# Six-axis welding robot arm with stand

**Who and why**
- For fabricators who MIG weld brackets and frames in cells with a fixture on either side.
- Hanging torch cables catch on clamps and stop production.

**What it must do**
- Carry 6 kg with 1,440 mm reach, from waist axis to wrist centre.
- Take load moments of 10 N m about the forearm's roll and the wrist's bend axes, and 3 N m about the flange axis.
- Turn the waist, shoulder and elbow at 180°/s or more, the wrist axes at 380°/s or more.
- Swing ±150° at the waist, ±130° in forearm roll and ±180° at the flange.
- Return to a taught point within ±0.1 mm, approached from the same side.
- Pass the front 300 mm of the forearm between clamps 200 mm apart.
- Keep the 36 mm torch cable from swinging outside the forearm.

**What it must fit**
- Robot foot: four M16 bolts on a 260 mm square, 600 mm above the floor on our stand.
- Floor: four M20 anchors on a 320 mm square; stand no larger than 450 mm square.
- Torch: eight M4 on a 56 mm circle, with a 50 mm through bore.
- Existing controller: three-phase 200 V, 1.5 kVA. Positions must survive power-off.

**Conditions**
- Spatter and grinding dust, IP54, two shifts a day.
- ISO 10218-1. The arm holds its pose without power, and the three main axes cannot overrun if control fails.
- At most 250 kg with stand and torch.

**Business**
- 1,500 a year.
- Factory cost under €11,000, without controller and torch.
- We are a robot builder with a machine shop and a jobbing foundry nearby. Tooling is capped at €120,000. Assembly has hand tools and one hoist.

---

**Reach and the torch cable decide the skeleton**

I start with the cable. Outside the forearm it catches clamps, so it has to run along the roll axis and out through the flange. The elbow drive is then in its way. If the roll axis crossed the elbow axis, the cable would have to pass through a reducer and a motor. I lift the roll axis 200 mm above the elbow, and the cable enters straight from behind.

With the shoulder 155 mm ahead of the waist, a 614 mm lower arm and 640 mm from elbow to wrist, reach is 155 + 614 + √(640² + 200²) = 1,439.5 mm.

The lower arm could be a fork round the elbow or a single limb. A fork needs a second bearing at each joint and blocks the elbow as it folds. I take one limb that bows out to the side, so the elbow folds past it. The offset load twists the limb, so it is a closed box, about 72 by 112 mm at mid-length with 7 mm walls. The harness runs inside.

**What each main joint has to hold**

The worst static case is the arm stretched level. With estimated link masses, the shoulder sees 17 kg at 0.30 m, 24 at 0.71, 11 at 1.09, 4 at 1.30 and the 6 kg load at 1.46. That is 48 kg m, or 470 N m. The elbow sees about 150 N m.

Cycloidal reducers suit these joints because their own main bearings carry the next link. The shoulder unit is rated at 600 N m and the elbow unit at 245. The elbow's size would fail at the shoulder, 245 against 470. Motors of 6.4 and 3.2 N m give 6.4 × 120 = 768 and 3.2 × 125 = 400 N m before losses, so the reducers set the limits.

The waist carries inertia rather than weight, about 65 kg m² stretched out. Its 1,225 N m peak reaches 230°/s in about 0.2 s. A motor on the waist axis would push the harness outside, where a ±150° swing would drag it. I use a hollow reducer with the motor beside it. Six cables rise through a 44 mm guide tube, with a loose turn in the base to share the twist.

**Getting two drives past a 50 mm hole**

The wrist motors could sit behind the elbow and drive through nested tubes. Those tubes and their bearings would surround the cable and enlarge the roll bearing. I put both motors across the upper arm, above the cable tunnel, and drive forward with toothed belts. The price is four motor leads crossing the roll axis. They lie side by side in a U that rolls round an acetal liner at 31.5 mm radius, so nothing pulls tight over ±150°.

For roll, a hollow precision reducer would be neat but dear. The cost aim picks a 15:1 planetary head and a 21:77 spur pair round a 68 mm bore. Motor torque gives 0.64 × 55 = 35 N m before losses. The joint is rated at 28 and needs about 15. A preloaded crossed roller ring carries the forearm.

Bend uses a strain wave unit in the wrist, screwed to one cheek and rated at 17 N m. The load moment and the wrist's own weight ask for about 12. A floating ball bearing in the other cheek carries the wrist's far side.

Twist cannot have its motor on the flange, because the cable is there. A belt drives a shaft on the bend axis, then mitre gears and a 17:69 spur pair turn the hollow spindle, rated at 6 N m against the 3 asked. Over both side covers the fork is 2 × (68 + 0.8 + 21) = 179.6 mm wide, inside the 200 mm gap.

**Castings, sheet and turned parts**

At 1,500 a year and €120,000 for tooling, pressure dies for six links are out. Welded links would cost labour and distort. I sand cast them with cores, which asks for draft, 3 mm machining stock and bores reachable in few set-ups. Base, lower arm, elbow housing, upper arm and wrist are A356. The turning head is cast iron: it is stiffer, and its mass sits close to the waist axis. The three thin covers are small enough for gravity dies.

Plates are laser-cut steel, with threads tapped in the sheet where nobody can hold a nut. Shafts, spindles and rings are turned and ground where bearings or seals run. The gears I make are hobbed and hardened. Motors, reducers, bearings, mitre gears, belts and torch are bought.

The stand is a 273 by 8 mm pipe between two plates. Braking the upright arm at the shoulder's peak gives 1,500 N m plus 1.54 kN at 1.05 m, about 3,100 N m at the floor. The pipe sees 3,100 / 429 cm³ = 7 MPa, so stiffness decides. A 168 mm pipe of the same wall would tilt over four times as much. The top plate is ground after welding.

**When power or control fails**

Every motor has a brake. At the shoulder it holds 12 × 120 = 1,440 N m against 470, at the elbow 562 against 150, at roll 38 against 15, at bend 32 against 12 and at the flange 16 against 3. Shoulder and elbow meet polyurethane pads 3° past their travel. The waist meets a steel pin at 149 mm radius, which takes 1,225 / 0.149 = 8.2 kN. The pin is left soft so that a crash bends it before it breaks the base, and a thread in its top lets it be drawn. But the outstretched arm at 230°/s brings ½ × 65 × 4.0² = 520 J. The pin folds at 16 kN, so against the motor's push it would need 520 / (16 − 8.2) = 67 mm, and only 39 mm of it stands free. Before release the waist needs a stronger stop with a longer stroke, which may use up some of the 20° of travel beyond the brief. At 200°/s the stretched arm brings ½ × 46 × 3.5² = 280 J to the shoulder's stop. Even crushed flat, its 12 mm pad would have to push back with 280 / 0.012 + 1,500 / 0.11 = 37 kN, or 75 MPa, which is too much for polyurethane. The elbow brings ½ × 9 × 4.0² = 72 J to a pad of the same size. The shoulder and elbow pads, and the lugs that meet them, have to be worked out for these moving loads by then too, with more stroke. The model still has this soft pin, and pads and lugs not yet sized for those loads. A battery inside the base keeps the encoders alive.

**Building and servicing it**

The waist reducer goes into the upturned head, and both go onto the base. The lower arm follows with its two reducers, then the elbow housing with the roll drive built in, the sleeve and the fork. The wrist is built on the bench and screwed into the fork. Wrist motors are plugged in outside their cheeks on slack leads, then fitted with their belts. The main harness and the torch come last. Belts are reached under the side covers. The deck overhangs the two rear foot bolts, so the waist must be turned aside to tighten them.

**Check against the brief**

- Reach: met, 1,440 mm to the nearest millimetre.
- Payload and load moments: met on static torque at every axis. A 10 kg wire feeder on the elbow's threaded pads would raise the shoulder to about 550 of 600 N m, which leaves little for heavy castings, so they have to be weighed before one is fitted.
- Speed: met by ratio, 200°/s at the slowest main axis and 430°/s at the slowest wrist axis. At 230°/s the waist motor turns at 4,870 of its 5,000 rpm, so there is almost no more speed to be had there.
- Travel: met, ±170°, ±150° and ±210°.
- Repeatability: to be tested. Gearhead and spur play on roll can move a wire tip 450 mm off the axis by about ±0.13 mm if the load reverses. Approach from one side should keep the same tooth flanks loaded. Twist has about 6 arcmin of play. This is what the cheaper gear trains cost. Whether the load reverses at taught points has to be worked out before release; if so, roll needs gears with less play.
- Clamp gap: met at 179.6 mm with the fork's cheeks upright. Rolled to 45° the fork spans more than 200 mm, so the arm has to enter unrolled.
- Torch cable: met along the forearm, where it runs inside. Between the fork's cheeks it bows freely; how far it stands out at full bend, and its wear, are to be tested.
- Foot, floor and torch patterns: met, with four M16 on 260 mm, four M20 on 320 mm, and eight M4 on 56 mm round a 50 mm bore. The stand is 400 mm square and 600 mm high.
- Supply: voltage and stored positions met, as the battery's 4 Ah at 0.3 mA last 13,000 h. The motors' ratings add up to 4.95 kW, so staying within 1.5 kVA depends on the duty cycle and is to be tested. Lifting the stretched arm at 180°/s already takes 470 × 3.14 = 1,480 W before losses, so the cycle's power must be calculated and compared with the peaks that the controller can feed.
- IP54 and two-shift life: to be tested, once reducer and bearing life is calculated. The elbow bay and fork are open and rely on sealed motors and plugs.
- Safe holding and overrun stops: holding met on static torque; waist stop not met, as its pin can't halt the arm at full speed; shoulder and elbow stops not met, as the shoulder's pad can't either and the elbow's isn't sized for it. The assessment to ISO 10218-1 is still to be done.
- Mass: met, 214 kg specified. The links may come out some 13 kg heavier, still under 250.
- Cost: not costed. Sand castings, the spur roll drive, belts and laser-cut plates serve it. Parts and labour are still to be priced against €11,000, and patterns, core boxes and dies against €120,000.
- Assembly with hand tools and one hoist: not shown. I still have to settle how bearings and pins are pressed in.

design.py (build123d, millimetres) builds the pieces and their assembly, and ends with product, the parts list, where each made piece names the folder of its shop programs. Its other words: bodies: what moves as one, the first standing still; joins: how the copies of a body hold; joints: a tree, each at 0 in the pose drawn; couples: gears, screws, belts and cables; cables: drawn only; order: each copy with the way it comes from, and how far; show: about six seconds of the product at work; stands: false if it is held, hung or bolted down; mounted: what a wall, door or bench holds; yearly: how many are made in a year; spec: the ratings, loads, sizes and flows of such a product; drives: what moves each axis; tools: tool points with their payload; tolerances: datums, sizes and fits that matter, by piece. Part 1 of 5:

FILE: design.py
"""Six-axis hollow-wrist arc welding robot, 6 kg at 1440 mm reach, with its torch, on a pedestal."""

import functools
import math
from bisect import bisect
from collections import namedtuple
from itertools import accumulate

from build123d import *


# ---------------------------------------------------------------- words for sizes

LEFT, RIGHT, FRONT, BACK, DOWN, UP = (-1, 0, 0), (1, 0, 0), (0, -1, 0), (0, 1, 0), (0, 0, -1), (0, 0, 1)
ORIGIN = (0, 0, 0)
PITCH = {3: 0.5, 4: 0.7, 5: 0.8, 6: 1.0, 8: 1.25, 10: 1.5, 12: 1.75, 16: 2.0}
CLEARANCE = {3: 3.4, 4: 4.5, 5: 5.5, 6: 6.6, 8: 9, 10: 11, 16: 18}
CAP_HEAD = {3: (5.5, 2.5), 4: (7, 3), 5: (8.5, 4), 6: (10, 5), 8: (13, 6), 10: (16, 8), 12: (18, 10), 16: (24, 14)}  # ISO 4762: head, key

# Holes go in from their points, against `out`. sink: diameter and height of the counterbore or spot face over each.
Holes = namedtuple("Holes", "points out d depth tap sink", defaults=(False, None))
# A round seat, `depth` below `at`. cored: the hole that is there before; lead: the chamfer at its mouth, `slope` degrees off its wall.
Seat = namedtuple("Seat", "at out d depth cored lead slope", defaults=(0, 0, 45))
Groove = namedtuple("Groove", "at out bore")  # in a face, for an O-ring of that bore
Notch = namedtuple("Notch", "at out way")  # in the rim of a face, open toward `way`
Stop = namedtuple("Stop", "at angles lug reach inner outer")  # a wall round an axis; its two pads meet a lug of that half width, `reach` from the axis
Gear = namedtuple("Gear", "module teeth width thin", defaults=(0.03,))  # thin: off each tooth, for backlash
Servo = namedtuple("Servo", "face pilot circle screw flange stator brake encoder_d encoder shaft_d shaft key rotor_d")
Cycloid = namedtuple("Cycloid", "length carrier_d bore body_d flange_d flange_from flange_to case_circle case_count case_screw face_circle face_count face_screw")
Ring = namedtuple("Ring", "bore d width")
Post = namedtuple("Post", "d height thread stud")  # a buffer or a spacer on its own stud


def moved(point, way, by):
    return tuple(p + w * by for p, w in zip(point, way))


def polar(radius, angle):
    return radius * math.cos(math.radians(angle)), radius * math.sin(math.radians(angle))


def forward(angle):
    """The way that leans so many degrees forward from upright."""
    return 0, *polar(1, 90 + angle)


def spread(at, out, offsets):
    """Points on the face through `at`; offsets count along the two other axes, in their order."""
    u, v = [axis for axis, part in zip((RIGHT, BACK, UP), out) if not part]
    return [moved(moved(at, u, a), v, b) for a, b in offsets]


def circle(at, out, d, count, start=0):
    return spread(at, out, [polar(d / 2, start + 360 * k / count) for k in range(count)])


def corners(width, height, turn=0):
    c, s = polar(1, turn)
    return [((a * width * c - b * height * s) / 2, (a * width * s + b * height * c) / 2) for a, b in ((1, 1), (-1, 1), (-1, -1), (1, -1))]


def oblong(u0, u1, v0, v1, radius):
    return [(u0, v0, radius), (u1, v0, radius), (u1, v1, radius), (u0, v1, radius)]


def centres(first, second):
    return first.module * (first.teeth + second.teeth) / 2


def stop_taps(stop):
    return [Holes([moved(moved(stop.at, forward(a), stop.reach), forward(a + side), stop.lug + BUFFER.height)], forward(a - side), BUFFER.thread, BUFFER.stud + 3, True)
            for a, side in zip(stop.angles, (90, -90))]


def dowel_hole(at, out, d, angle):
    return Holes(circle(at, out, d, 1, angle), out, LINK_DOWEL.d, LINK_DOWEL.width / 2 + 0.5)


def floor_of(seat):
    return moved(seat.at, seat.out, -seat.depth)


def seal_seat(at, out, seal, cored=0):
    return Seat(at, out, seal.d, seal.width + SEAL_SPARE, cored, *SEAL_MOUTH)


def grease_outlet(centre, out, radius, length, plug, way):
    """The tap for its plug, and the way behind it."""
    at = [moved(centre, out, radius)]
    return Holes(at, out, plug.d, plug.width + 4, True), Holes(at, out, way, length)


# ---------------------------------------------------------------- axes and pose

SHOULDER_HEIGHT, SHOULDER_AHEAD, LOWER_ARM, ELBOW_OFFSET, UPPER_ARM, FLANGE_REACH = 450, 155, 614, 200, 640, 100
POSE = {"waist": 1, "shoulder": -41, "elbow": -32, "roll": 0, "bend": -99, "twist": 0}
RANGE = {"waist": (-170, 170), "shoulder": (-90, 155), "elbow": (-85, 150), "roll": (-150, 150), "bend": (-135, 90), "twist": (-210, 210)}

STOCK, DRAFT = 3, 1.5  # machining stock and draft of the sand castings
PLAY = 0.04  # comes off the diameter of a made spigot
TIGHT, SNUG = 0.01, 0.005  # at the seats of large and of small bearings: k5 and K6
DRIVEN = 0.04  # on a pin that is driven into aluminium: s6
CLOSE = 0.02  # comes off the diameter of a ground spigot
RUN = 0.05  # between the turning parts of a bought unit
FLAT = 0.5  # depth of the flat on a shaft that a gearhead clamps
LINK_DOWEL, FOOT_DOWEL, FLANGE_DOWEL, MOUNT_DOWEL = Ring(0, 6, 16), Ring(0, 8, 32), Ring(0, 3, 12), Ring(0, 4, 12)
DIAMOND = (2, 4.6)  # half diagonals of a link dowel's head, which keeps two lands 1.5 wide
ZERO_NOTCH = (6, 5, 10)
BUFFER, STOP_FACE, OVERRUN = Post(25, 12, 8, 12), (33, 50), 3  # the stop pads, their milled seats, and the degrees from the end of a range to its pad
CORD, GROOVE_WIDTH, GROOVE_DEPTH = 2, 2.8, 1.55  # O-rings, squeezed 22%
SPIGOT_GROOVE = 5  # from a reducer's flange to the O-ring on its spigot
SEAL_SPARE, SEAL_MOUTH = 0.5, (0.5, 30)  # DIN 3760: a lip seal's bore is H8, deeper than the seal, and chamfered
SEAL_NOSE, SEAL_RAMP = {50: 46.4, 55: 51.3, 75: 70.7}, 4  # DIN 3760: a shaft enters the lip at this diameter, on a ground cone of that length
# Grease goes in through a nipple on one side of each cycloidal reducer and out on its far side, where a plug is taken out first
OUTLET_PLUG, GREASE_WAY, GREASE_PLUG = Ring(0, 8, 8), 6.5, Ring(0, 6, 6)

# ---------------------------------------------------------------- drives

WAIST_SERVO = Servo(130, 110, 145, 8, 12, 74, 42, 80, 56, 19, 35, 6, 64)
SHOULDER_SERVO = Servo(130, 110, 145, 8, 12, 84, 46, 80, 60, 22, 45, 6, 68)
ELBOW_SERVO = Servo(110, 95, 130, 8, 12, 58, 28, 70, 52, 16, 40, 5, 56)
ROLL_SERVO = Servo(60, 50, 70, 5, 6, 52, 36, 54, 24, 14, 29, 0, 30)
ROLL_HEAD, ROLL_HEAD_LENGTH, ROLL_HEAD_PILOT = ROLL_SERVO._replace(shaft_d=16, shaft=35, key=5), 75, 7  # the output side of a size 60 planetary gearhead
WRIST_SERVO = Servo(40, 30, 46, 3, 5, 50, 28, 38, 18, 8, 17, 0, 20)

WAIST_REDUCER = Cycloid(75, 140, 57, 182, 222, 37, 57, 204, 8, 10, 112, 9, 10)  # RV-50C size
SHOULDER_REDUCER = Cycloid(69.5, 130, 40, 152, 183, 15, 37, 168, 16, 8, 88, 9, 10)  # RV-60N size
ELBOW_REDUCER = Cycloid(62, 94, 32, 113, 133, 12, 30, 123, 16, 5, 64, 9, 8)  # RV-25N size
WAIST_RATIO, CYCLOID_PINS, ROLL_RATIO, BEND_RATIO, GEARHEAD_RATIO = 32.54, 40, 15, 50, 9
WAIST_CARRIER_WASHER, ELBOW_CARRIER_WASHER = Ring(10.5, 20, 2), Ring(8.4, 16, 1.6)  # ISO 7089, 300 HV: they bring the screws' load on the aluminium down to 175 MPa

SHAFT_SHOULDER, PINION_PROUD = 7, 0.5  # a pinion is drawn against the motor shaft's shoulder
WAIST_WASHER, ROLL_WASHER = Ring(6.6, 22, 2), Ring(5.5, 18, 2)  # DIN 440
INPUT_SHAFT_D, CENTRE_SLEEVE, CENTRE_BEARING, CENTRE_BOSS_D = 21, Ring(54, 68, 22), Ring(60, 78, 10), 92
SHOULDER_STAGE, ELBOW_STAGE = (Gear(1, 18, 8), Gear(1, 54, 7)), (Gear(0.75, 16, 8), Gear(0.75, 50, 7))  # input gear and crank gear
WAIST_PINION, CENTRE_GEAR = Gear(2, 20, 18, 0.02), Gear(2, 78, 16)
ROLL_PINION, ROLL_GEAR = Gear(1.5, 21, 16, 0.01), Gear(1.5, 77, 14, 0.01)
TWIST_PINION, SPINDLE_GEAR, MITRE = Gear(1, 17, 9, 0.01), Gear(1, 69, 11, 0.015), Gear(1.25, 20, 6, 0.015)

# ---------------------------------------------------------------- pedestal

PEDESTAL_HEIGHT, PLATE, FLOOR_PLATE, TOP_PLATE, PIPE_D = 600, 25, 400, 350, 273
PIPE_WALL, VENT_D, TOP_THICK = 8, 60, 24.5  # the top plate is ground flat once it is welded
ANCHOR_SQUARE, ANCHOR_D = 320, 22
FOOT_SQUARE, FOOT_DOWELS = 260, corners(276, 196)
TOP_PLATE_TAPS = Holes(spread((0, 0, TOP_THICK), UP, corners(FOOT_SQUARE, FOOT_SQUARE)), UP, 16, TOP_THICK, True)
TOP_DOWEL_HOLES = Holes(spread((0, 0, TOP_THICK), UP, FOOT_DOWELS[::2]), UP, FOOT_DOWEL.d, TOP_THICK)

# ---------------------------------------------------------------- base (z from its foot)

FOOT, FOOT_HEIGHT, BASE_R, BASE_TOP, BASE_WALL = 300, 20, 149, 204, 7
BOX_WIDTH, BOX_FRONT, BOX_BACK, BOX_TOP, BOX_NECK = 300, 152, 205, 140, 196
FLOOR_UNDER, FLOOR_OVER, WAIST_SEAT, WAIST_BOSS_R = 133, 147, 150, 80
STOP_R, STOP_PIN, STOP_FOOT, STOP_CONE, STOP_SLEEVE = 149, Ring(0, 20, 81), Ring(0, 40, 42), 3, Ring(19.5, 25, 35)
STOP_BOSS, ZERO_PIN_R = oblong(-40, 40, 116, 196, 10), 184
DRAIN_R, DRAIN_WAY, DRAIN_HEIGHT, DRAIN_RIB = 41, (*polar(1, 140), 0), 138, (18, 127)  # between two screws of reducer 1; width and underside of its rib
DRAIN_PLUG, DRAIN_D = Ring(0, 10, 10), 8
PANEL_AT, PANEL_SIZE, PANEL_WINDOW, PANEL_SHEET = (0, BOX_BACK, 72), (264, 120), (232, 90), 4
PANEL_SCREWS = [(u, v) for u in (-124, 0, 124) for v in (-53, 53)]
SOCKET_PLACES, SOCKET_CUTOUT, SOCKET_SCREWS, SOCKET_FLANGE, SOCKET_DEPTH = (-74, -8), (35, 65), corners(32, 83), 4, 22  # size 10 B bulkhead housings, for plugs 58 wide over their levers
POWER_TRUNK, SIGNAL_TRUNK, POWER_LEAD, SIGNAL_LEAD = 16, 12, 9, 6
# The six cables through axis 1. Name: diameter, socket, height on the socket, place in the guide tube
HARNESS = {"waist power": (POWER_LEAD, 0, 16, (-1, 13)), "waist signal": (SIGNAL_LEAD, 1, 16, (10, 11)),
           "power trunk": (POWER_TRUNK, 0, -2, (-10, 0)), "signal trunk": (SIGNAL_TRUNK, 1, -2, (6, 0)),
           "shoulder power": (POWER_LEAD, 0, -20, (-1, -13)), "shoulder signal": (SIGNAL_LEAD, 1, -20, (10, -11))}
SLACK_TURN = (118, 102)  # radii at which the power and the signal cables go once round the base
FRAME_PLACE, FRAME, FRAME_THICK, FRAME_SCREWS, FRAME_SPACER = sum(SOCKET_PLACES) / 2, (92, 62), 8, [(0, -20), (0, 20)], Post(8, 50, 4, PANEL_SHEET)
LID_PLACE, LID_SIZE, LID_WINDOW, LID_SCREWS = 71, (98, 96), (86, 76), corners(80, 82)
BOARD_PLACE, BOARD, BOARD_SHEET, BOARD_HOLES, BOARD_SPACER = 17, (48, 56), 1.6, corners(39, 47), Post(5.5, 8, 3, PANEL_SHEET)
BOARD_INLET, BOARD_OUTLET = (-10, 14), (0, -14)
BATTERY_PLACE, BATTERY, BATTERY_EARS = -25, (32, 52, 17), [(0, -32), (0, 32)]
WAIST_TUBE, WAIST_TUBE_COLLAR, COLLAR_GAP = Ring(44, 50, 121), Ring(44, 68, 2.9), 0.1  # its O-ring lifts the collar against the carrier, which seats on the base alone

FOOT_HOLES = Holes(spread((0, 0, FOOT_HEIGHT - 1), UP, corners(FOOT_SQUARE, FOOT_SQUARE)), UP, 18, FOOT_HEIGHT - 1, sink=(32, 6))
FOOT_DOWEL_HOLES = Holes(spread(ORIGIN, DOWN, FOOT_DOWELS), DOWN, FOOT_DOWEL.d, FOOT_HEIGHT)
BASE_PILOT = Seat((0, 0, WAIST_SEAT + 4), UP, WAIST_REDUCER.carrier_d, 4, 0, 0.5)
BASE_COLLAR_SEAT = Seat((0, 0, WAIST_SEAT), UP, WAIST_TUBE_COLLAR.d, WAIST_TUBE_COLLAR.width + COLLAR_GAP, 0, 0.3)
BASE_CABLE_BORE = Seat(floor_of(BASE_COLLAR_SEAT), UP, 50, 18)
BASE_GROOVE, BASE_COLLAR_GROOVE = Groove((0, 0, WAIST_SEAT), UP, 92), Groove(BASE_CABLE_BORE.at, UP, 56)
BASE_REDUCER_HOLES = Holes(circle((0, 0, WAIST_SEAT - 18), UP, WAIST_REDUCER.face_circle, WAIST_REDUCER.face_count), DOWN, 11, 18, sink=(22, 4))
BASE_DOWEL_HOLE = dowel_hole((0, 0, WAIST_SEAT), UP, WAIST_REDUCER.face_circle, 180)
BASE_PANEL_TAPS = Holes(spread(PANEL_AT, BACK, PANEL_SCREWS), BACK, 5, 10, True)
PANEL_SOCKET_TAPS = Holes([(x + u, v, PANEL_SHEET) for x in SOCKET_PLACES for u, v in SOCKET_SCREWS], UP, 4, PANEL_SHEET, True)
PANEL_FRAME_TAPS = Holes(spread((FRAME_PLACE, 0, PANEL_SHEET), UP, FRAME_SCREWS), UP, 4, PANEL_SHEET, True)
PANEL_LID_TAPS = Holes(spread((LID_PLACE, 0, PANEL_SHEET), UP, LID_SCREWS), UP, 4, PANEL_SHEET, True)
LID_TAPS = Holes(spread((BOARD_PLACE, 0, PANEL_SHEET), UP, BOARD_HOLES) + spread((BATTERY_PLACE, 0, PANEL_SHEET), UP, BATTERY_EARS), UP, 3, PANEL_SHEET, True)
STOP_WELL = Seat((0, STOP_R, BASE_TOP), UP, 52, 22)
STOP_SEAT = Seat(floor_of(STOP_WELL), UP, STOP_FOOT.d, STOP_FOOT.width, 0, 0.5)
WAIST_DRAIN = Holes([moved((0, 0, WAIST_SEAT), DRAIN_WAY, DRAIN_R)], UP, GREASE_WAY, WAIST_SEAT - DRAIN_HEIGHT + 2)
WAIST_OUTLET = grease_outlet((0, 0, DRAIN_HEIGHT), DRAIN_WAY, BASE_R - 2, BASE_R - 2 - DRAIN_R, DRAIN_PLUG, DRAIN_D)
BASE_ZERO_HOLE = Holes([(0, ZERO_PIN_R, BASE_TOP)], UP, 6, 12)
WEEP_HOLES = [Holes([moved((0, 0, FLOOR_OVER + 5.5), out, BASE_R)], out, 10, 22) for out in ((*polar(1, 25), 0), (*polar(1, 155), 0))]  # they drain the cup round reducer 1
EARTH_TAP, EARTH_LUG, LUG_MOUTH = Holes([(-100, BOX_BACK - 18, 52)], BACK, 5, 10, True), Ring(5.3, 10, 0.8), (0, -14, 2.2)

# ---------------------------------------------------------------- turning head (z from the foot)

HEAD_UNDER = WAIST_SEAT + WAIST_REDUCER.flange_to
HEAD_R, DECK_TOP, DECK_WALL, DECK_CORNER, DECK_BACK = 170, 258, 8, (176, 184), 238
GEAR_ROOM_D, GEAR_ROOM_TOP = 170, 247
DECK_POCKETS = [[(12, 120), (50, 128), (118, 142), (164, 100), (166, 178), (88, 216), (12, 228)],
                [(-12, 118), (-12, 228), (-88, 216), (-156, 184), (-80, 89), (-44, 111)],
                [(-86, 83), (-165, 180), (-159, 22), (-117, 22), (-106, 55)],
                [(-153, -40), (-126, -95), (-84, -134), (-44, -151), (-44, -111), (-86, -84), (-112, -40)],
                [(24, -156), (76, -138), (112, -108), (92, -78), (62, -103), (24, -117)]]  # under the deck
WAIST_MOTOR_TURN, WAIST_MOTOR_FACE = 30, 264
WAIST_MOTOR_AT = (*polar(centres(WAIST_PINION, CENTRE_GEAR), WAIST_MOTOR_TURN), WAIST_MOTOR_FACE)
WAIST_CASE_TURN = WAIST_MOTOR_TURN - 180 / WAIST_REDUCER.case_count
CENTRE_GEAR_FROM = 78  # above the reducer's output face
CENTRE_LOWER_BEARING, CENTRE_LOWER_FROM = Ring(CENTRE_SLEEVE.d, 74, 8), 60  # it comes on the centre gear, and slides with it into the carrier's open seat
CENTRE_LOWER_SEAT = Seat((0, 0, WAIST_REDUCER.length), UP, CENTRE_LOWER_BEARING.d + 2 * RUN, WAIST_REDUCER.length - CENTRE_LOWER_FROM + RUN, 0, 0.3)
SHOULDER_AT = (0, -SHOULDER_AHEAD, SHOULDER_HEIGHT)
RING_R, RING_LEFT, RING_RIGHT, RING_WEB, TOWER_RIGHT = 90, -37, 15, -17, -8
SHOULDER_FACE = RING_LEFT + 4
SHOULDER_INPUT = RING_RIGHT - SHOULDER_FACE + SHOULDER_REDUCER.length - 2  # from the motor's face to the end of the input gear
TOWER = [(-158, 250), (-34, 250), (-34, 440, 30), (-110, 500), (-232, 450), (-222, 385, 60)]  # y, z
COWL_FOOT_R, COWL_TOP, COWL_WALL = 163, (400, -36, 150, 164), 8  # top: z, y, half width, half length
COWL_ROOF = [(-165, 250), (172, 250), (156, 316, 40), (62, 366, 80), (-20, 392), (-20, 322), (-108, 322, 30)]  # x, z
# Behind the cowl a buttress takes the shoulder ring's side loads down to the deck; x, z of its outline and y of its back
BUTTRESS, BUTTRESS_BACK, BUTTRESS_FILLET = [(-20, 250), (90, 250), (RING_RIGHT, 362), (RING_RIGHT, 380), (-20, 380)], -130, 8
EYE_LUG = [(-150, 520), (-76, 490), (-94, 572, 18), (-132, 572, 18)]  # y, z
HARNESS_POST, POST_SIZE, CLAMP_R = (-50, 10, 320), (20, 42), 28
SLING_BOSSES = oblong(-180, -130, -34, 16, 8), oblong(146, 184, -72, -22, 8)
SHIPPING_LUGS = (oblong(110, 186, -104, -66, 8), 28), (oblong(-166, -112, -116, -76, 8), 20)  # plan and height
STOP_TRACK, STOP_TRACK_END = (28, 16), RANGE["waist"][1] + 1.5  # under the deck, for the base's stop pin
LOWER_LUG_HALF, UPPER_LUG_HALF = 14, 16
SHOULDER_STOP = Stop(moved(SHOULDER_AT, LEFT, 78), (RANGE["shoulder"][1] + OVERRUN, RANGE["shoulder"][0] - OVERRUN), LOWER_LUG_HALF, 110, 97, 132)

HEAD_PILOT = Seat((0, 0, HEAD_UNDER), DOWN, WAIST_REDUCER.body_d, 16, GEAR_ROOM_D - 4, 1)
WAIST_SEAL = Ring(50, 65, 8)
HEAD_BEARING_SEAT = Seat((0, 0, GEAR_ROOM_TOP - 9), DOWN, CENTRE_BEARING.d, 9, 0, 0.5)
HEAD_BEARING_RELIEF = Seat((0, 0, GEAR_ROOM_TOP), DOWN, CENTRE_BEARING.d - 5, 1)
HEAD_SEAL_SEAT = seal_seat(floor_of(HEAD_BEARING_RELIEF), DOWN, WAIST_SEAL)
HEAD_TUBE_BORE = Seat(floor_of(HEAD_SEAL_SEAT), DOWN, 54, 10)
HEAD_CASE_TAPS = Holes(circle((0, 0, HEAD_UNDER), UP, WAIST_REDUCER.case_circle, WAIST_REDUCER.case_count, WAIST_CASE_TURN), DOWN, 10, 18, True)
DECK_DRAINS = Holes(spread((0, 0, DECK_TOP - DECK_WALL), DOWN, [(120, 180), (-120, 180)]), DOWN, 8, DECK_WALL)  # outside the base's rim
HEAD_ZERO_HOLE = Holes([(0, ZERO_PIN_R, HEAD_UNDER)], DOWN, BASE_ZERO_HOLE.d, DECK_TOP - HEAD_UNDER)
SHIPPING_HOLES = Holes(spread((0, 0, HEAD_UNDER), DOWN, [(168, -88), (-152, -101)]), DOWN, CLEARANCE[8], 25)
# Transport pose: shoulder -60, elbow -85. The robot then hangs upright from three M10 eyebolts in these taps; the eye on the shoulder ring lifts the bare head.
SLING_TAPS = Holes([(-163, -9, DECK_TOP + 11), (168, -47, DECK_TOP + 11), (0, 212, DECK_TOP - 1)], UP, 10, 20, True, (26, 4))
HEAD_EARTH_TAP = Holes([(0, 150, DECK_TOP - 1)], UP, 5, 10, True, (32, 4))
WAIST_MOTOR_PILOT = Seat(WAIST_MOTOR_AT, UP, WAIST_SERVO.pilot, 5, 0, 0.5)
WAIST_PINION_ROOM = Seat(moved(WAIST_MOTOR_AT, DOWN, 5), UP, 50, 43)
WAIST_MOTOR_GROOVE = Groove(WAIST_MOTOR_AT, UP, 118)
WAIST_MOTOR_TAPS = Holes(circle(WAIST_MOTOR_AT, UP, WAIST_SERVO.circle, 4, WAIST_MOTOR_TURN + 45), UP, 8, 10, True)  # blind over the gear room
WAIST_GREASE_TAPS = Holes([(-73, -14, DECK_TOP - 1), (-40, 62, DECK_TOP - 1)], UP, 6, 10, True, (14, 4))  # the inlet, and a vent for the first filling
HARNESS_POST_TAPS = Holes(spread(HARNESS_POST, UP, [(0, -11), (0, 11)]), UP, 6, 11, True)
RING_PILOT = Seat(moved(SHOULDER_AT, RIGHT, RING_LEFT), LEFT, SHOULDER_REDUCER.carrier_d, SHOULDER_FACE - RING_LEFT, 0, 0.5)
RING_GROOVE = Groove(moved(SHOULDER_AT, RIGHT, SHOULDER_FACE), LEFT, 104)
SHOULDER_MOTOR_AT = moved(SHOULDER_AT, RIGHT, RING_RIGHT)
SHOULDER_MOTOR_PILOT = Seat(SHOULDER_MOTOR_AT, RIGHT, SHOULDER_SERVO.pilot, RING_RIGHT - RING_WEB, 0, 0.5)
RING_BORE = Seat(moved(SHOULDER_AT, RIGHT, RING_WEB), RIGHT, 44, RING_WEB - RING_LEFT + STOCK + 1)
SHOULDER_MOTOR_GROOVE = Groove(SHOULDER_MOTOR_AT, RIGHT, 118)
RING_HOLES = Holes(circle(RING_BORE.at, RIGHT, SHOULDER_REDUCER.face_circle, SHOULDER_REDUCER.face_count), RIGHT, 11, RING_BORE.depth)
SHOULDER_MOTOR_TAPS = Holes(circle(SHOULDER_MOTOR_AT, RIGHT, SHOULDER_SERVO.circle, 4, 45), RIGHT, 8, 16, True)
RING_DOWEL_HOLE = dowel_hole(RING_GROOVE.at, LEFT, SHOULDER_REDUCER.face_circle, 180)
SHOULDER_OUTLET = grease_outlet(SHOULDER_AT, UP, RING_R, RING_R - SHOULDER_SERVO.pilot / 2 + 1, OUTLET_PLUG, GREASE_WAY)  # from the top of the room before the motor
SHOULDER_ZERO, ELBOW_ZERO = forward(56), forward(124)
RING_NOTCH = Notch(moved(RING_PILOT.at, SHOULDER_ZERO, RING_R + 2), LEFT, SHOULDER_ZERO)
EYE_HOLE = Holes([(RING_LEFT + STOCK, -113, 552)], LEFT, 16, 22)

# ---------------------------------------------------------------- lower arm (z from axis 2)

# Rows: z, x from, x to, half width, fullness.
ARM_ROWS = [(0, -118, -96, 98, 5), (30, -137, -95, 96, 4.5), (62, -168, -95, 89, 3.6), (98, -190, -98, 81, 3.4), (140, -199, -115, 73, 3.4), (200, -199, -127, 63, 3.6),
            (310, -195, -123, 56, 3.6), (425, -192, -121, 54, 3.6), (485, -175, -108, 56, 3.6), (545, -138, -76, 60, 3.6), (LOWER_ARM, -113, -66, 63, 4)]
ARM_ROOM_ROWS = [(42, -136, -114, 66, 3), (70, -164, -113, 74, 3), (100, -182, -113, 72, 3.2), (140, -191, -123, 65, 3.4), (200, -192, -134, 56, 3.6),
                 (310, -188, -130, 49, 3.6), (425, -185, -128, 47, 3.6), (485, -167, -116, 49, 3.6), (538, -134, -98, 48, 3)]
LOWER_HUB_R, LOWER_HUB_FACE, LOWER_HUB_BACK = 92, SHOULDER_FACE - SHOULDER_REDUCER.flange_to, -110
ELBOW_FACE = -26
UPPER_HUB_R, UPPER_HUB_FACE, UPPER_HUB_BACK = 68, ELBOW_FACE - ELBOW_REDUCER.flange_to, -106
RECESS_FLOOR, RECESS_SLANT, RECESS = (-157, 0, 70), 38, (96, 76)  # in the outer face, over the lower hub
LOWER_LUG = oblong(-125, -66, 70, 126, 6)  # x, z
UPPER_LUG = [(-140, 472, 4), (-48, 472, 5), (-48, 502, 4), (-38, 506, 4), (-38, 532, 5), (-110, 532, 4)]  # x, z
ENTRY_PADS = [(-150, 86, 125), (-157, 59, 400)]  # where the harness goes in and out
ENTRY_SIZE, ENTRY_FACE, ENTRY_WINDOW, ENTRY_SCREW_SPAN, ENTRY_THICK = (40, 84), (50, 92), (28, 50), 68, 8
TRUNK_SPAN, TRUMPET_R, TRUMPET_HEIGHT, TRUMPET_WALL = 20, 70, 30, 2  # the bend protectors at both ends of each loop
# The bonding lead: diameter, radius of its fixed bends, its grommet in the harness clamp, and lane and height of that in a bend protector's side
BOND_LEAD, BOND_BEND, BOND_IN_CLAMP, BOND_LANE, BOND_HEIGHT = 4, 14, (-10.5, -12.5), 1, ENTRY_THICK + 4

LOWER_HUB_BORE = Seat((LOWER_HUB_FACE, 0, 0), RIGHT, SHOULDER_REDUCER.body_d, 35, 0, 0.5)
UPPER_HUB_BORE = Seat((UPPER_HUB_FACE, 0, LOWER_ARM), RIGHT, ELBOW_REDUCER.body_d, 36, 0, 0.5)
HUB_WELLS = [Seat(moved(seat.at, LEFT, seat.depth), RIGHT, 24, 4) for seat in (LOWER_HUB_BORE, UPPER_HUB_BORE)]  # for the input gears' screws
LOWER_HUB_TAPS = Holes(circle(LOWER_HUB_BORE.at, RIGHT, SHOULDER_REDUCER.case_circle, SHOULDER_REDUCER.case_count), RIGHT, 8, 20, True)
UPPER_HUB_TAPS = Holes(circle(UPPER_HUB_BORE.at, RIGHT, ELBOW_REDUCER.case_circle, ELBOW_REDUCER.case_count), RIGHT, 5, 14, True)
ARM_GREASE_TAPS = Holes([(-115, 0, -36), (-109, 0, LOWER_ARM + 22)], LEFT, 6, 17, True, (14, 8))  # the inlets, behind reducers 2 and 3
ARM_ENTRY_TAPS = Holes([moved(pad, UP, way * ENTRY_SCREW_SPAN / 2) for pad in ENTRY_PADS for way in (-1, 1)], BACK, 4, 10, True)
ARM_EARTH_TAP = Holes([(-160, 72, 196)], BACK, 5, 10, True, (22, 4))
HUB_NOTCHES = [Notch(moved(LOWER_HUB_BORE.at, SHOULDER_ZERO, LOWER_HUB_R), RIGHT, SHOULDER_ZERO), Notch(moved(UPPER_HUB_BORE.at, ELBOW_ZERO, UPPER_HUB_R), RIGHT, ELBOW_ZERO)]

# ---------------------------------------------------------------- elbow housing (from axis 3)

DISC_R, DISC_HALF, DISC_WEB = 78, 30, -10
ELBOW_INPUT = DISC_HALF - ELBOW_FACE + ELBOW_REDUCER.length - 2
NECK, NECK_HALF = [(-44, -54), (66, 10), (40, 110, 16), (-60, 121), (-170, 150), (-176, 104, 30)], 27  # y, z
NECK_POCKET = [(-82, 30, 8), (-42, 80, 20), (0, 86, 6), (0, 104, 6), (-148, 108, 6)]
BARREL_R, BARREL_FRONT, BARREL_BACK = 82, -185, -112
CASE, CASE_LEFT, CASE_RIGHT, CASE_BACK = [(-176, 118, 34), (-42, 118, 10), (-42, 274, 10), (-176, 274, 34)], -118, 44, -48  # y, z
BAY_LEFT, BAY_FLOOR, BAY_ROOF = -108, 134, 258
CASE_WINDOW, JUNCTION_WINDOW, JUNCTION_SHEET = oblong(-156, -64, 137, 255, 10), oblong(-110, -64, 138, 254, 6), 3
JUNCTION_BLOCK, JUNCTION_THICK, JUNCTION_FEET, JUNCTION_FOOT = oblong(-154, -66, 126, 222, 4), 12, [(-136, 152), (-136, 212)], 5  # y, z
POWER_PLUG, SIGNAL_PLUG, PLUG_HEIGHT, PLUG_NOSE = (9, 28), (9, 18), 16, 7
# Place and size of the sockets, which face the cover: power and signal of motors 3 to 6 in two rows, 21 apart in each, and the user socket's
JUNCTION_SOCKETS = [((-73 - 10.5 * lane, (186, 152)[lane % 2]), (POWER_PLUG, SIGNAL_PLUG)[lane % 2]) for lane in range(8)]
USER_PLUG_AT = (-100, 133)
JUNCTION_PLATE_SCREWS = [(-162, 193), (-58, 193)]  # they hold the plate while the cover is off
BAY_PLATE, BAY_SHEET, BAY_MOTOR_CUTOUT = oblong(-117, 36, 123, 270, 5), 4, oblong(-107, -40, 168, 248, 4)  # x, z
BAY_SCREWS, BAY_ENTRY = [(-110, 129), (24, 129), (24, 264), (-110, 264)], (-60, 148)
COUPLING_D, COUPLING_FLANGE, COUPLING_SCREWS, COUPLING_REACH, TORCH_CABLE = 40, 4, [polar(27, a) for a in (0, 120, 240)], 22, 36
ROLL_SEAT, ROLL_OUTPUT, ROLL_TEETH, ROLL_ROOM_BACK, ROLL_ROOM_D = -167, -208, -146, -130, 124
ROLL_BEARING, ROLL_FRONT_SEAL, ROLL_REAR_SEAL = Ring(100, 140, 16), Ring(110, 130, 12), Ring(75, 90, 8)  # a crossed roller ring RB 10016
ROLL_BORE, ROLL_OUTPUT_CIRCLE, ROLL_GEAR_CIRCLE, ROLL_COVER_CIRCLE, ROLL_SCREWS, ROLL_COVER_LENGTH = 68, 100, 88, 152, 12, 18
MESH_PLAY = 0.4  # round the gearhead's pilot: a jack screw moves the pinion into mesh before the four screws are tightened
LINER, LINER_FROM, WRIST_LEAD, LEAD_CHANNEL = Ring(50, 54, 258), 332, 4, (24, 33)  # the torch cable runs inside the liner, the wrist's leads outside
# The wrist's four continuous-flex leads lie side by side in one U round the liner, which rolls as axis 4 turns. The lead drum and the spindle's bore
# are its outer wall, the bay plate and the lead collar its ends. No moving part of a lead bends under R31, 7.8 diameters
LEAD_R, LEAD_PITCH, LEAD_ENTRY, LEAD_LIFT = 31.5, 4.2, 80, -35  # degrees up from +x at which the leads enter the drum and leave its end wall
LEAD_U = [(0, 58.4, 0), (24, 57.9, 4), (49, 54.2, 14), (68, 46.6, 29), (83, 35.2, 46), (93, 20, 66), (97.4, 0, 90)]  # half of the U, unrolled: reach, half width, heading
LEAD_DRUM, DRUM_SPIGOT, DRUM_SLOT, DRUM_SCREWS = Ring(ROLL_BORE, 84, 59), 9, (4.5, 17.5), [polar(38, a) for a in (60, 270)]
LEAD_COLLAR, COLLAR_BACK, COLLAR_SLOT, COLLAR_CORNER = Ring(LINER.d + 0.3, ROLL_BORE - 2, 18), -181.5, 17.5, 13
TIE, BAY_TIE_AT, BAY_TIE = (4.5, 1.2), (-30, 237.3), (5, 17)  # a cable tie's section; x, z and loop of the one on the bay plate
ROLL_MOTOR_AT = (-centres(ROLL_PINION, ROLL_GEAR), BARREL_BACK, ELBOW_OFFSET)
ELBOW_MOTOR_AT = (DISC_HALF, 0, 0)
ELBOW_STOP = Stop((-50, 0, 0), (RANGE["elbow"][1] + OVERRUN - 180, RANGE["elbow"][0] - OVERRUN + 180), UPPER_LUG_HALF, 94, 83, 113)
JUNCTION_COVER = [(-172, 118, 32), (-48, 82, 32), (-48, 270, 32), (-172, 270, 32)]  # y, z
JUNCTION_CROWN = [(-166, 121, 28), (-52, 88, 28), (-52, 242, 28), (-166, 242, 28)]
JUNCTION_DEPTH, JUNCTION_EDGE, JUNCTION_GRIP = 45, 14, 5
JUNCTION_SCREWS = [(-165, 154), (-165, 232), (-55, 232), (-55, 154)]
USER_SOCKET_AT, USER_SOCKET_SCREWS = (-JUNCTION_DEPTH, -96, 205), corners(29, 29)

DISC_PILOT = Seat((-DISC_HALF, 0, 0), LEFT, ELBOW_REDUCER.carrier_d, DISC_HALF + ELBOW_FACE, 0, 0.5)
DISC_GROOVE = Groove((ELBOW_FACE, 0, 0), LEFT, 80)
ELBOW_MOTOR_PILOT = Seat(ELBOW_MOTOR_AT, RIGHT, ELBOW_SERVO.pilot, DISC_HALF - DISC_WEB, 0, 0.5)
ELBOW_MOTOR_GROOVE = Groove(ELBOW_MOTOR_AT, RIGHT, 101)
DISC_BORE = Seat((DISC_WEB, 0, 0), RIGHT, 34, DISC_WEB + DISC_HALF + STOCK + 1)
DISC_HOLES = Holes(circle(DISC_BORE.at, RIGHT, ELBOW_REDUCER.face_circle, ELBOW_REDUCER.face_count), RIGHT, 9, DISC_BORE.depth)
ELBOW_MOTOR_TAPS = Holes(circle(ELBOW_MOTOR_AT, RIGHT, ELBOW_SERVO.circle, 4, 45), RIGHT, 8, 16, True)
DISC_DOWEL_HOLE = dowel_hole(DISC_GROOVE.at, LEFT, ELBOW_REDUCER.face_circle, 180)
ELBOW_OUTLET = grease_outlet((10, 0, 0), forward(-60), DISC_R, DISC_R - ELBOW_SERVO.pilot / 2 + 1, OUTLET_PLUG, GREASE_WAY)  # from the room before the motor
DISC_NOTCH, BARREL_NOTCH = Notch(moved(DISC_PILOT.at, ELBOW_ZERO, DISC_R - 1), LEFT, ELBOW_ZERO), Notch((BARREL_R, BARREL_FRONT, ELBOW_OFFSET), FRONT, RIGHT)
BARREL_MOUTH = Seat((0, BARREL_FRONT, ELBOW_OFFSET), FRONT, ROLL_BEARING.d, ROLL_SEAT - BARREL_FRONT, ROLL_ROOM_D - 4, 0.5)
BARREL_TAPS = Holes(circle(BARREL_MOUTH.at, FRONT, ROLL_COVER_CIRCLE, ROLL_SCREWS, 15), FRONT, 4, 12, True)
BARREL_SEAL_FACE = Seat((0, ROLL_ROOM_BACK, ELBOW_OFFSET), FRONT, ROLL_REAR_SEAL.d + 4, 1, 68)
BARREL_SEAL_SEAT = seal_seat(floor_of(BARREL_SEAL_FACE), FRONT, ROLL_REAR_SEAL, 68)
BARREL_TUBE_BORE = Seat(floor_of(BARREL_SEAL_SEAT), FRONT, ROLL_REAR_SEAL.bore + 3, 12.5, 68)
ROLL_MOTOR_PAD = 66
ROLL_MOTOR_PILOT = Seat(ROLL_MOTOR_AT, BACK, ROLL_HEAD.pilot + MESH_PLAY, BARREL_BACK - ROLL_ROOM_BACK + 1)
ROLL_MOTOR_RECESS = Seat(ROLL_MOTOR_AT, BACK, ROLL_HEAD.pilot + 2 * GROOVE_WIDTH, GROOVE_DEPTH)  # for an O-ring round the pilot
ROLL_MOTOR_TAPS = Holes(circle(ROLL_MOTOR_AT, BACK, ROLL_HEAD.circle, 4, 45), BACK, 5, 12, True)  # blind over the gear room
JACK_TAP = Holes([(BAY_LEFT + 2, BARREL_BACK - 5, ELBOW_OFFSET)], LEFT, 4, 8, True)
CASE_COVER_TAPS = Holes(spread((CASE_LEFT, 0, 0), LEFT, JUNCTION_SCREWS + JUNCTION_PLATE_SCREWS), LEFT, 4, 12, True)
BAY_PLATE_TAPS = Holes(spread((0, CASE_BACK, 0), BACK, BAY_SCREWS), BACK, 4, 9, True)
BARREL_GREASE_TAPS = [Holes([moved((0, -135, ELBOW_OFFSET), out, BARREL_R - 2)], out, 6, 8, True, (14, 4)) for out in (UP, RIGHT)]  # inlet and outlet
BARREL_GREASE_WAYS = [Holes(tap.points, tap.out, 5, 30) for tap in BARREL_GREASE_TAPS]
BAY_ENTRY_TAPS = Holes(spread((*BAY_ENTRY, BAY_SHEET), UP, [(-ENTRY_SCREW_SPAN / 2, 0), (ENTRY_SCREW_SPAN / 2, 0)]), UP, 4, BAY_SHEET, True)
BAY_COUPLING_TAPS = Holes(spread((0, ELBOW_OFFSET, BAY_SHEET), UP, COUPLING_SCREWS), UP, 4, BAY_SHEET, True)
JUNCTION_TAPS = Holes(spread((0, 0, JUNCTION_SHEET), UP, JUNCTION_FEET), UP, 3, JUNCTION_SHEET, True)
USER_SOCKET_BORE = Seat(USER_SOCKET_AT, LEFT, 26, 5)
USER_SOCKET_TAPS = Holes(spread(USER_SOCKET_AT, LEFT, USER_SOCKET_SCREWS), LEFT, 3, 4, True)
FEEDER_TAPS = Holes(spread((-35, -84, 271), UP, corners(100, 32)), UP, 6, 9, True, (16, 5))  # the wire feeder's mounting face

# ---------------------------------------------------------------- upper arm (from the wrist centre; +y toward the elbow)

SLEEVE_ROOT, FORK_ROOT = UPPER_ARM + ROLL_OUTPUT, 352
SLEEVE_LENGTH, SLEEVE_ROOT_D, SLEEVE_TIP_D, SLEEVE_SPIGOT = SLEEVE_ROOT - FORK_ROOT, 118, 90, Ring(LINER.d + 0.3, 59, 4)
FORK_GAP, FORK_HALF, NOSE_R, HUMP_TOP = 58, 68, 50, 106
COVER_DEPTH, COVER_EDGE, COVER_WALL, COVER_GRIP, GASKET, GASKET_WIDTH, GASKET_EYE = 21, 12, 3.5, 11, 1, 4, 6.5
GASKET_WASHER = Ring(4.3, 9, 0.8)  # held in each eye: the screw clamps through it, and it sets the squeeze at 20%
CHEEK = [(-NOSE_R, -64, NOSE_R - 1), (130, -18, 200), (326, 4, 36), (326, HUMP_TOP, 40), (140, HUMP_TOP, 160), (-NOSE_R, 35, NOSE_R - 1)]  # y, z
# Rows: y, z from, z to, half width, fullness.
THROAT_ROWS = [(190, -6, 60, 56, 4), (240, -30, 80, 60, 3.6), (290, -50, 98, 62, 3.4), (322, -51, 92, 60, 3), (342, -49, 62, 52, 2.2), (FORK_ROOT + STOCK, -46, 46, 46, 2)]
SCOOP_BACK, FORK_WALL, BULKHEAD, TUNNEL_HALF, TUNNEL_TOP, CHIN, MOTOR_FLOOR_END = 168, 5, 340, 43, 28, 286, 302
FORK_CIRCLE, FORK_SCREW_TURNS, FORK_DOWEL_TURN = 70, (0, 36, 144, 180, 216, 252, 288, 324), 55
COVER_SCREWS = [(-43, 0), (20, -39), (20, 54), (140, -10), (146, 97), (236, 1), (319, 58), (250, 99)]
BELT_PITCH, BELT_WIDTH, BELT_BACK, MOTOR_TEETH, WRIST_TEETH, BEND_BELT, TWIST_BELT = 5, 9, 1.7, 20, 25, 550, 675  # HTD 5M
WRIST_MOTOR_HEIGHT, MOTOR_WINDOWS = 58, [(-24, 24, -21.5, 21.5), (10, 39, -10, 10)]  # for a motor, and for its plugs with their leads on
MOTOR_PLATE = [(-31, -33, 8), (29, -33, 8), (43, -13, 8), (43, 13, 8), (29, 33, 8), (-31, 33, 8)]
MOTOR_PLATE_SHEET, MOTOR_PLATE_SLOTS, SLOT_TRAVEL = 3, (32, 54), 3
BEND_OUTPUT_CIRCLE, BEND_CASE_CIRCLE, BEND_FLANGE_D, BEND_FLANGE, BEND_PILOT_D, BEND_SEAT, BUSH_D = 42, 82, 90, 12, 72, -41, 24  # size 20 flat strain wave unit
CHEEK_BEARING, BEND_BEARING, CROSS_BEARING, TIP_BEARING = Ring(55, 72, 9), Ring(8, 19, 6), Ring(10, 22, 6), Ring(8, 16, 5)
PINION_BEARING, SPINDLE_BEARING = Ring(10, 22, 6), Ring(65, 85, 10)
BUSH_FROM, BUSH_SEAT, BUSH_FLANGE = 45.5, 63.5, Ring(BUSH_D, 52, 2.5)  # from the wrist centre


def pulley_r(teeth):
    """Over the tips: the belt's cords run 0.57 further out."""
    return teeth * BELT_PITCH / (2 * math.pi) - 0.57


def belt_span(length):
    free = length - BELT_PITCH * (MOTOR_TEETH + WRIST_TEETH) / 2
    return free / 2 - (pulley_r(WRIST_TEETH) - pulley_r(MOTOR_TEETH)) ** 2 / free


def belt_slope(length):
    return math.degrees(math.asin(WRIST_MOTOR_HEIGHT / belt_span(length)))


BEND_MOTOR_AT = (-FORK_HALF, *polar(belt_span(BEND_BELT), belt_slope(BEND_BELT)))
TWIST_MOTOR_AT = (FORK_HALF, *polar(belt_span(TWIST_BELT), belt_slope(TWIST_BELT)))
BEND_MOTOR_TURN, TWIST_MOTOR_TURN = belt_slope(BEND_BELT), belt_slope(TWIST_BELT) + 180  # all four sockets face the lane between the motors
ROLL_COVER_HOLES = Holes(circle((0, 0, 5.5), UP, ROLL_COVER_CIRCLE, ROLL_SCREWS, 15), UP, CLEARANCE[4], 5.5, sink=(8, ROLL_COVER_LENGTH - 5.5))
SLEEVE_HOLES = Holes(circle((0, 0, 16), UP, ROLL_OUTPUT_CIRCLE, ROLL_SCREWS, 15), UP, 5.5, 16)
SLEEVE_SCALLOPS = Holes(circle((0, 0, SLEEVE_LENGTH), UP, 109, ROLL_SCREWS, 15), UP, 18, SLEEVE_LENGTH - SLEEVE_HOLES.depth)
SLEEVE_TAPS = Holes(spread((0, 0, SLEEVE_LENGTH), UP, [polar(FORK_CIRCLE / 2, a - 90) for a in FORK_SCREW_TURNS]), UP, 6, 15, True)  # the sleeve's x points up
SLEEVE_ROOT_DOWEL_HOLE, SLEEVE_TIP_DOWEL_HOLE = dowel_hole(ORIGIN, DOWN, ROLL_GEAR_CIRCLE, 180), dowel_hole((0, 0, SLEEVE_LENGTH), UP, FORK_CIRCLE, FORK_DOWEL_TURN - 90)
SLEEVE_NOTCH = Notch((0, -SLEEVE_ROOT_D / 2, -3), DOWN, FRONT)
LINER_TAP = Holes([(-SLEEVE_TIP_D / 2, 0, 72)], LEFT, 6, 19, True)
LINER_HOLE = Holes([(-LINER.d / 2, 0, LINER_TAP.points[0][2])], LEFT, 6.2, 3)  # the set screw's tip stands in it
FORK_DOWEL_HOLE = dowel_hole((0, FORK_ROOT, 0), BACK, FORK_CIRCLE, FORK_DOWEL_TURN)
MOTOR_PLATE_TAPS = Holes(circle((0, 0, MOTOR_PLATE_SHEET), UP, WRIST_SERVO.circle, 4, 45), UP, WRIST_SERVO.screw, MOTOR_PLATE_SHEET, True)

FORK_PILOT = Seat((0, FORK_ROOT, 0), BACK, SLEEVE_SPIGOT.d, FORK_ROOT - BULKHEAD + STOCK, 44, 0.5)
FORK_HOLES = Holes(spread((0, FORK_ROOT, 0), BACK, [polar(FORK_CIRCLE / 2, a) for a in FORK_SCREW_TURNS]), BACK, 6.6, FORK_ROOT - BULKHEAD)
BULKHEAD_FACE = Seat((0, BULKHEAD, 0), FRONT, 82, 0)
FORK_COVER_TAPS = [Holes(spread(moved(ORIGIN, side, FORK_HALF), side, COVER_SCREWS), side, 4, 11, True) for side in (LEFT, RIGHT)]
BEND_PLATE_TAPS = Holes(spread(BEND_MOTOR_AT, LEFT, corners(*MOTOR_PLATE_SLOTS, belt_slope(BEND_BELT))), LEFT, 4, 11, True)
TWIST_PLATE_TAPS = Holes(spread(TWIST_MOTOR_AT, RIGHT, corners(*MOTOR_PLATE_SLOTS, belt_slope(TWIST_BELT))), RIGHT, 4, 11, True)
FORK_BUSH_RECESS = Seat((-FORK_HALF, 0, 0), LEFT, BUSH_FLANGE.d + 1, FORK_HALF - BUSH_SEAT)
FORK_BUSH_BORE = Seat((-BUSH_SEAT, 0, 0), LEFT, BUSH_D, BUSH_SEAT - FORK_GAP + STOCK, 0, 0.5)
FORK_BEND_HOLES = Holes(circle(FORK_BUSH_BORE.at, LEFT, BEND_OUTPUT_CIRCLE, 8), LEFT, CLEARANCE[4], FORK_BUSH_BORE.depth)
FORK_BEARING_SEAT = Seat((FORK_HALF, 0, 0), RIGHT, CHEEK_BEARING.d, CHEEK_BEARING.width + 2, 0, 0.5)  # right through: the outer ring floats
FORK_ZERO_HOLE = Holes([(FORK_HALF, 12, 41)], RIGHT, 4, FORK_HALF - FORK_GAP)

# ---------------------------------------------------------------- wrist (from its centre; the flange is at -z)

WRIST_HALF, EAR_INNER, EAR_R, DRUM_R, DRUM_TOP, DRUM_UNDER, CAP_HEIGHT, CAP_SPIGOT = 57, 25, 50, 63, -42, -85, 12, 2
CABLE_BORE, FLANGE_D, FLANGE_CIRCLE = 50, 63, 56
PINION_X = centres(TWIST_PINION, SPINDLE_GEAR)
SPINDLE_SHOULDER = DRUM_UNDER + CAP_SPIGOT + 2 * SPINDLE_BEARING.width
SPINDLE_SEAL, FLANGE_SEAL, LOCK_RING = Ring(55, 63, 5), Ring(75, 90, 8), Ring(65, 75, 14)
SPINDLE_SHIM = Ring(79, 84.8, 0.5)  # chosen from 0.3 to 1.1 to suit the width of the pair, so that the cap's gap is 0.2 to 0.4
MITRE_FRONT, MITRE_BACK, MITRE_HUB_D, MITRE_SHIM = 10.7, 19.5, 18, Ring(10.1, 16, 0.5)  # from the cones' apex; the shims are chosen for 0.03 to 0.05 of tooth play
HUB_BORE, HUB_RECESS_D, HUB_KEY, END_WASHER = 10, 13, (3, 8), Ring(4.3, 12, 1)  # of mitre gears and wave generator; key DIN 6885, washer ISO 7093
EAR_BOSS_D, EAR_BOSS_FACE, EAR_ROOM_FLOOR, EAR_PLUG, BORE_PLUG = 24, 19.5, 29, Ring(0, 13, 4), Ring(0, 24, 7)
PINION_FOOT, PINION_SEAT, PINION_SPACER, PINION_SLEEVE = -61, -46, Ring(18.5, 22, 14), Ring(10.1, 13, 14)
TRUNNION_PILOT_D, TRUNNION_SCREWS = 38, [polar(22.5, a) for a in (30, 150, 210, 330)]
PULLEY_FROM, PULLEY_LENGTH, PULLEY_RIM, PULLEY_NOSE, BELT_FROM, PULLEY_GROOVE = 71, 13.5, 1.8, 2, 2.5, (3.2, 2.1)
PULLEY_KEY, PULLEY_NOSE_D, PULLEY_RECESS, PULLEY_WASHER, PULLEY_SHOULDER = 12, 13, 2.5, Ring(3.2, 12, 1), 3.5  # length of the keys, 3 x 3 as on the 8 mm shafts of 40 mm servos, which bear 68 MPa at the peak torque of axis 6
SHAFT_D, SHAFT_COLLAR_D, SHAFT_END, GENERATOR, GEARHEAD, LOCK_PITCH = 8, 12, 81.5, (33, 42), 30, 1.5
GENERATOR_HUB = (34.5, 43.5)
CAP_CIRCLE, CAP_GAP, STACK_BAND = 106, 0.3, 0.03  # caps bear on the bearings' rings and not on their housings; each depth in those stacks is held to this band

EAR_POCKET = Seat((-WRIST_HALF, 0, 0), LEFT, BEND_FLANGE_D + 1, WRIST_HALF + BEND_SEAT)
EAR_PILOT = Seat((BEND_SEAT, 0, 0), LEFT, BEND_PILOT_D, 10, 0, 0.5)
EAR_CASE_TAPS = Holes(circle(EAR_PILOT.at, LEFT, BEND_CASE_CIRCLE, 8, 22.5), LEFT, 3, 9.5, True)
EAR_SIDE_BORE = Seat((WRIST_HALF, 0, 0), RIGHT, TRUNNION_PILOT_D, WRIST_HALF - EAR_ROOM_FLOOR, 0, 0.3)
EAR_BEARING_SEAT = Seat((EAR_ROOM_FLOOR, 0, 0), RIGHT, TIP_BEARING.d - SNUG, TIP_BEARING.width, 0, 0.3)
EAR_DRIVER_WAY = Holes([moved(EAR_PILOT.at, RIGHT, EAR_PILOT.depth)], LEFT, EAR_PLUG.d, 56)  # through both ears, to the wave generator's screw
EAR_ZERO_HOLE = Holes([(WRIST_HALF, -z, y) for _, y, z in FORK_ZERO_HOLE.points], RIGHT, FORK_ZERO_HOLE.d, 8)
EAR_TRUNNION_TAPS = Holes(spread(EAR_SIDE_BORE.at, RIGHT, TRUNNION_SCREWS), RIGHT, 3, 8, True)
EAR_SET_TAP = Holes([(WRIST_HALF, 0, PINION_SEAT + PINION_BEARING.width + PINION_SPACER.width / 2)], RIGHT, 3, 4, True)
PINION_WAY = Holes([(PINION_X, 0, EAR_R - 3)], UP, BORE_PLUG.d, EAR_R - 3 + MITRE_BACK - 1, sink=(30, 4))  # the bearings pass it freely, and its cone leads them in
PINION_BORE = Holes([(PINION_X, 0, -MITRE_BACK)], UP, PINION_BEARING.d - SNUG, -MITRE_BACK - PINION_SEAT)
PINION_ROOM = Holes([(PINION_X, 0, PINION_SEAT)], UP, 20, PINION_SEAT - PINION_FOOT + 1)
SPINDLE_BORE = Seat((0, 0, DRUM_UNDER), DOWN, SPINDLE_BEARING.d, SPINDLE_SHOULDER - DRUM_UNDER, 70, 0.3)
SPINDLE_GEAR_ROOM = Seat((0, 0, SPINDLE_SHOULDER), DOWN, SPINDLE_SHIM.bore, 12.5, 46)
SPINDLE_SEAL_SEAT = seal_seat(floor_of(SPINDLE_GEAR_ROOM), DOWN, SPINDLE_SEAL, 48)
SPINDLE_LIP = Seat(floor_of(SPINDLE_SEAL_SEAT), DOWN, 57, 4, 48)
CAP_HOLES = Holes(circle((0, 0, 7.5), UP, CAP_CIRCLE, 6, 30), UP, 4.5, 7.5 - CAP_GAP, sink=(8, CAP_HEIGHT - 7.5))
TRUNNION_HOLES = Holes(spread((0, 0, 9.5), UP, TRUNNION_SCREWS), UP, 3.4, 9.5, sink=(6, 3.5))
FLANGE_TAPS = Holes(circle(ORIGIN, UP, FLANGE_CIRCLE, 8), DOWN, 4, 9, True)
FLANGE_PIN_HOLE = Holes([(*polar(FLANGE_CIRCLE / 2, 22.5), 0)], DOWN, FLANGE_DOWEL.d, 5.5)  # H7: the dowel is a push fit, shut in by the adapter
LOCK_THREAD_LENGTH, LOCK_SLOT, LOCK_SLOTS = 7, (4, 1.5), 4  # the slots take a tube spanner
DRUM_TAPS = Holes(circle(SPINDLE_BORE.at, UP, CAP_CIRCLE, 6, 30), DOWN, 4, 10, True)
TWIST_ZERO = 75
DRUM_NOTCH = Notch((*polar(DRUM_R, TWIST_ZERO), DRUM_UNDER), DOWN, (*polar(1, TWIST_ZERO), 0))
# Grease goes in at the front of each ear; it leaves reducer 5 at the back of its ear, and the gears of axis 6 at the back of the drum
WRIST_GREASE_TAPS = [Holes([(PINION_X, -EAR_R, 0), (-32, -EAR_R, 0)], FRONT, 6, 8, True), Holes([(-32, EAR_R, 0), (0, DRUM_R, -57.5)], BACK, 6, 8, True)]
WRIST_GREASE_WAYS = [Holes(taps.points, taps.out, 5, 34) for taps in WRIST_GREASE_TAPS]

# ---------------------------------------------------------------- torch (from the flange; +z toward the wire)

ADAPTER, MOUNT_CIRCLE, MOUNT_GRIP, TORCH_BORE = Ring(42, 120, 13), 100, 6, 6
MOUNT_SPIGOT_FROM = 5  # the mount keeps 4 or more from all metal of the robot
MOUNT = [(0, ADAPTER.width), (59, ADAPTER.width), (57, 22), (42, 46), (40, 58), (27, 64), (16, 114), (13, 115), (13, 118), (15, 119), (15, 123), (12, 125), (12, 142), (8, 142), (8, 112), (0, 112)]  # r, z
NECK_D, NECK_FROM, NECK_STRAIGHT, NECK_R, NECK_ANGLE = 16, 112, 244, 70, 30
NOZZLE_D, NOZZLE = 26, 78
ADAPTER_HOLES = Holes(circle((0, 0, 5), UP, FLANGE_CIRCLE, 8), UP, 4.5, 5, sink=(7.5, ADAPTER.width - 5))
ADAPTER_TAPS = Holes(circle((0, 0, ADAPTER.width), UP, MOUNT_CIRCLE, 6), UP, 4, ADAPTER.width, True)
ADAPTER_PIN_HOLE = Holes([(*polar(FLANGE_CIRCLE / 2, -22.5), 0)], DOWN, FLANGE_DOWEL.d, 7)
ADAPTER_DOWEL_HOLE = Holes([(*polar(MOUNT_CIRCLE / 2, 30), ADAPTER.width)], UP, MOUNT_DOWEL.d, MOUNT_DOWEL.width / 2 + 0.5)
ADAPTER_NOTCH = Notch((*polar(ADAPTER.d / 2, -TWIST_ZERO), ADAPTER.width), UP, (*polar(1, -TWIST_ZERO), 0))


# ---------------------------------------------------------------- sketches and features


def face_at(at, out):
    """The plane through a point that looks along `out`."""
    return Plane(at, x_dir=UP if out[0] and out[1] else BACK if out[0] else RIGHT, z_dir=out)


def side_plane(x=0):
    """For outlines in y and z."""
    return Plane.YZ.offset(x)


def front_plane(y=0):
    """For outlines in x and z; it looks to the front."""
    return Plane.XZ.offset(-y)


def outline(points, plane=Plane.XY, inset=0):
    """A sketch through corners (u, v) or (u, v, radius), drawn in by `inset` all round."""
    if sum(a[0] * b[1] - a[1] * b[0] for a, b in zip(points, points[1:] + points[:1])) < 0:
        points = points[::-1]
    with BuildSketch(plane) as sketch:
        Polygon(*[p[:2] for p in points], align=None)
        for u, v, radius in (p for p in points if len(p) == 3 and p[2]):
            fillet(sketch.vertices().sort_by_distance((u, v, 0))[0], radius)
        if inset:
            offset(amount=-inset)
    return sketch.sketch


def discs(points, out, d):
    with BuildSketch(*[face_at(p, out) for p in points]) as sketch:
        Circle(d / 2)
    return sketch.sketch


def slot(plane, length, width, turned=0):
    with BuildSketch(plane) as sketch:
        SlotOverall(length, width, rotation=turned)
    return sketch.sketch


def turn(profile, at=ORIGIN, out=UP, mode=Mode.ADD):
    """Revolves corners (radius, height) about the axis through `at`."""
    plane = face_at(at, out)
    return revolve(outline(profile, Plane(at, x_dir=plane.x_dir, z_dir=-plane.y_dir)), Axis(at, out), mode=mode)


def band(bore, d, start, end, edge=0):
    """The profile of a ring, with its outer edges chamfered."""
    rim = [(d / 2 - edge, start), (d / 2, start + edge), (d / 2, end - edge), (d / 2 - edge, end)] if edge else [(d / 2, start), (d / 2, end)]
    return [(bore / 2, start), *rim, (bore / 2, end)]


def drafted(sketch, way, height, edge=0, draft=DRAFT):
    """A boss that narrows from its sketch along `way`, with its far edge rounded."""
    with BuildPart() as boss:
        for face in sketch.faces():
            extrude(face if face.normal_at().dot(Vector(way)) > 0 else -face, height, taper=draft)
        if edge:
            fillet(boss.edges().group_by(Axis(ORIGIN, way))[-1], edge)
    return boss.part


def drill(*patterns):
    for holes in patterns:
        if holes.sink:
            extrude(discs(holes.points, holes.out, holes.sink[0]), holes.sink[1], mode=Mode.SUBTRACT)
        extrude(discs(holes.points, holes.out, holes.d), -holes.depth, mode=Mode.SUBTRACT)
        if holes.tap:
            extrude(discs(holes.points, holes.out, holes.d - PITCH[holes.d]), -holes.depth - 2 * PITCH[holes.d], mode=Mode.SUBTRACT)
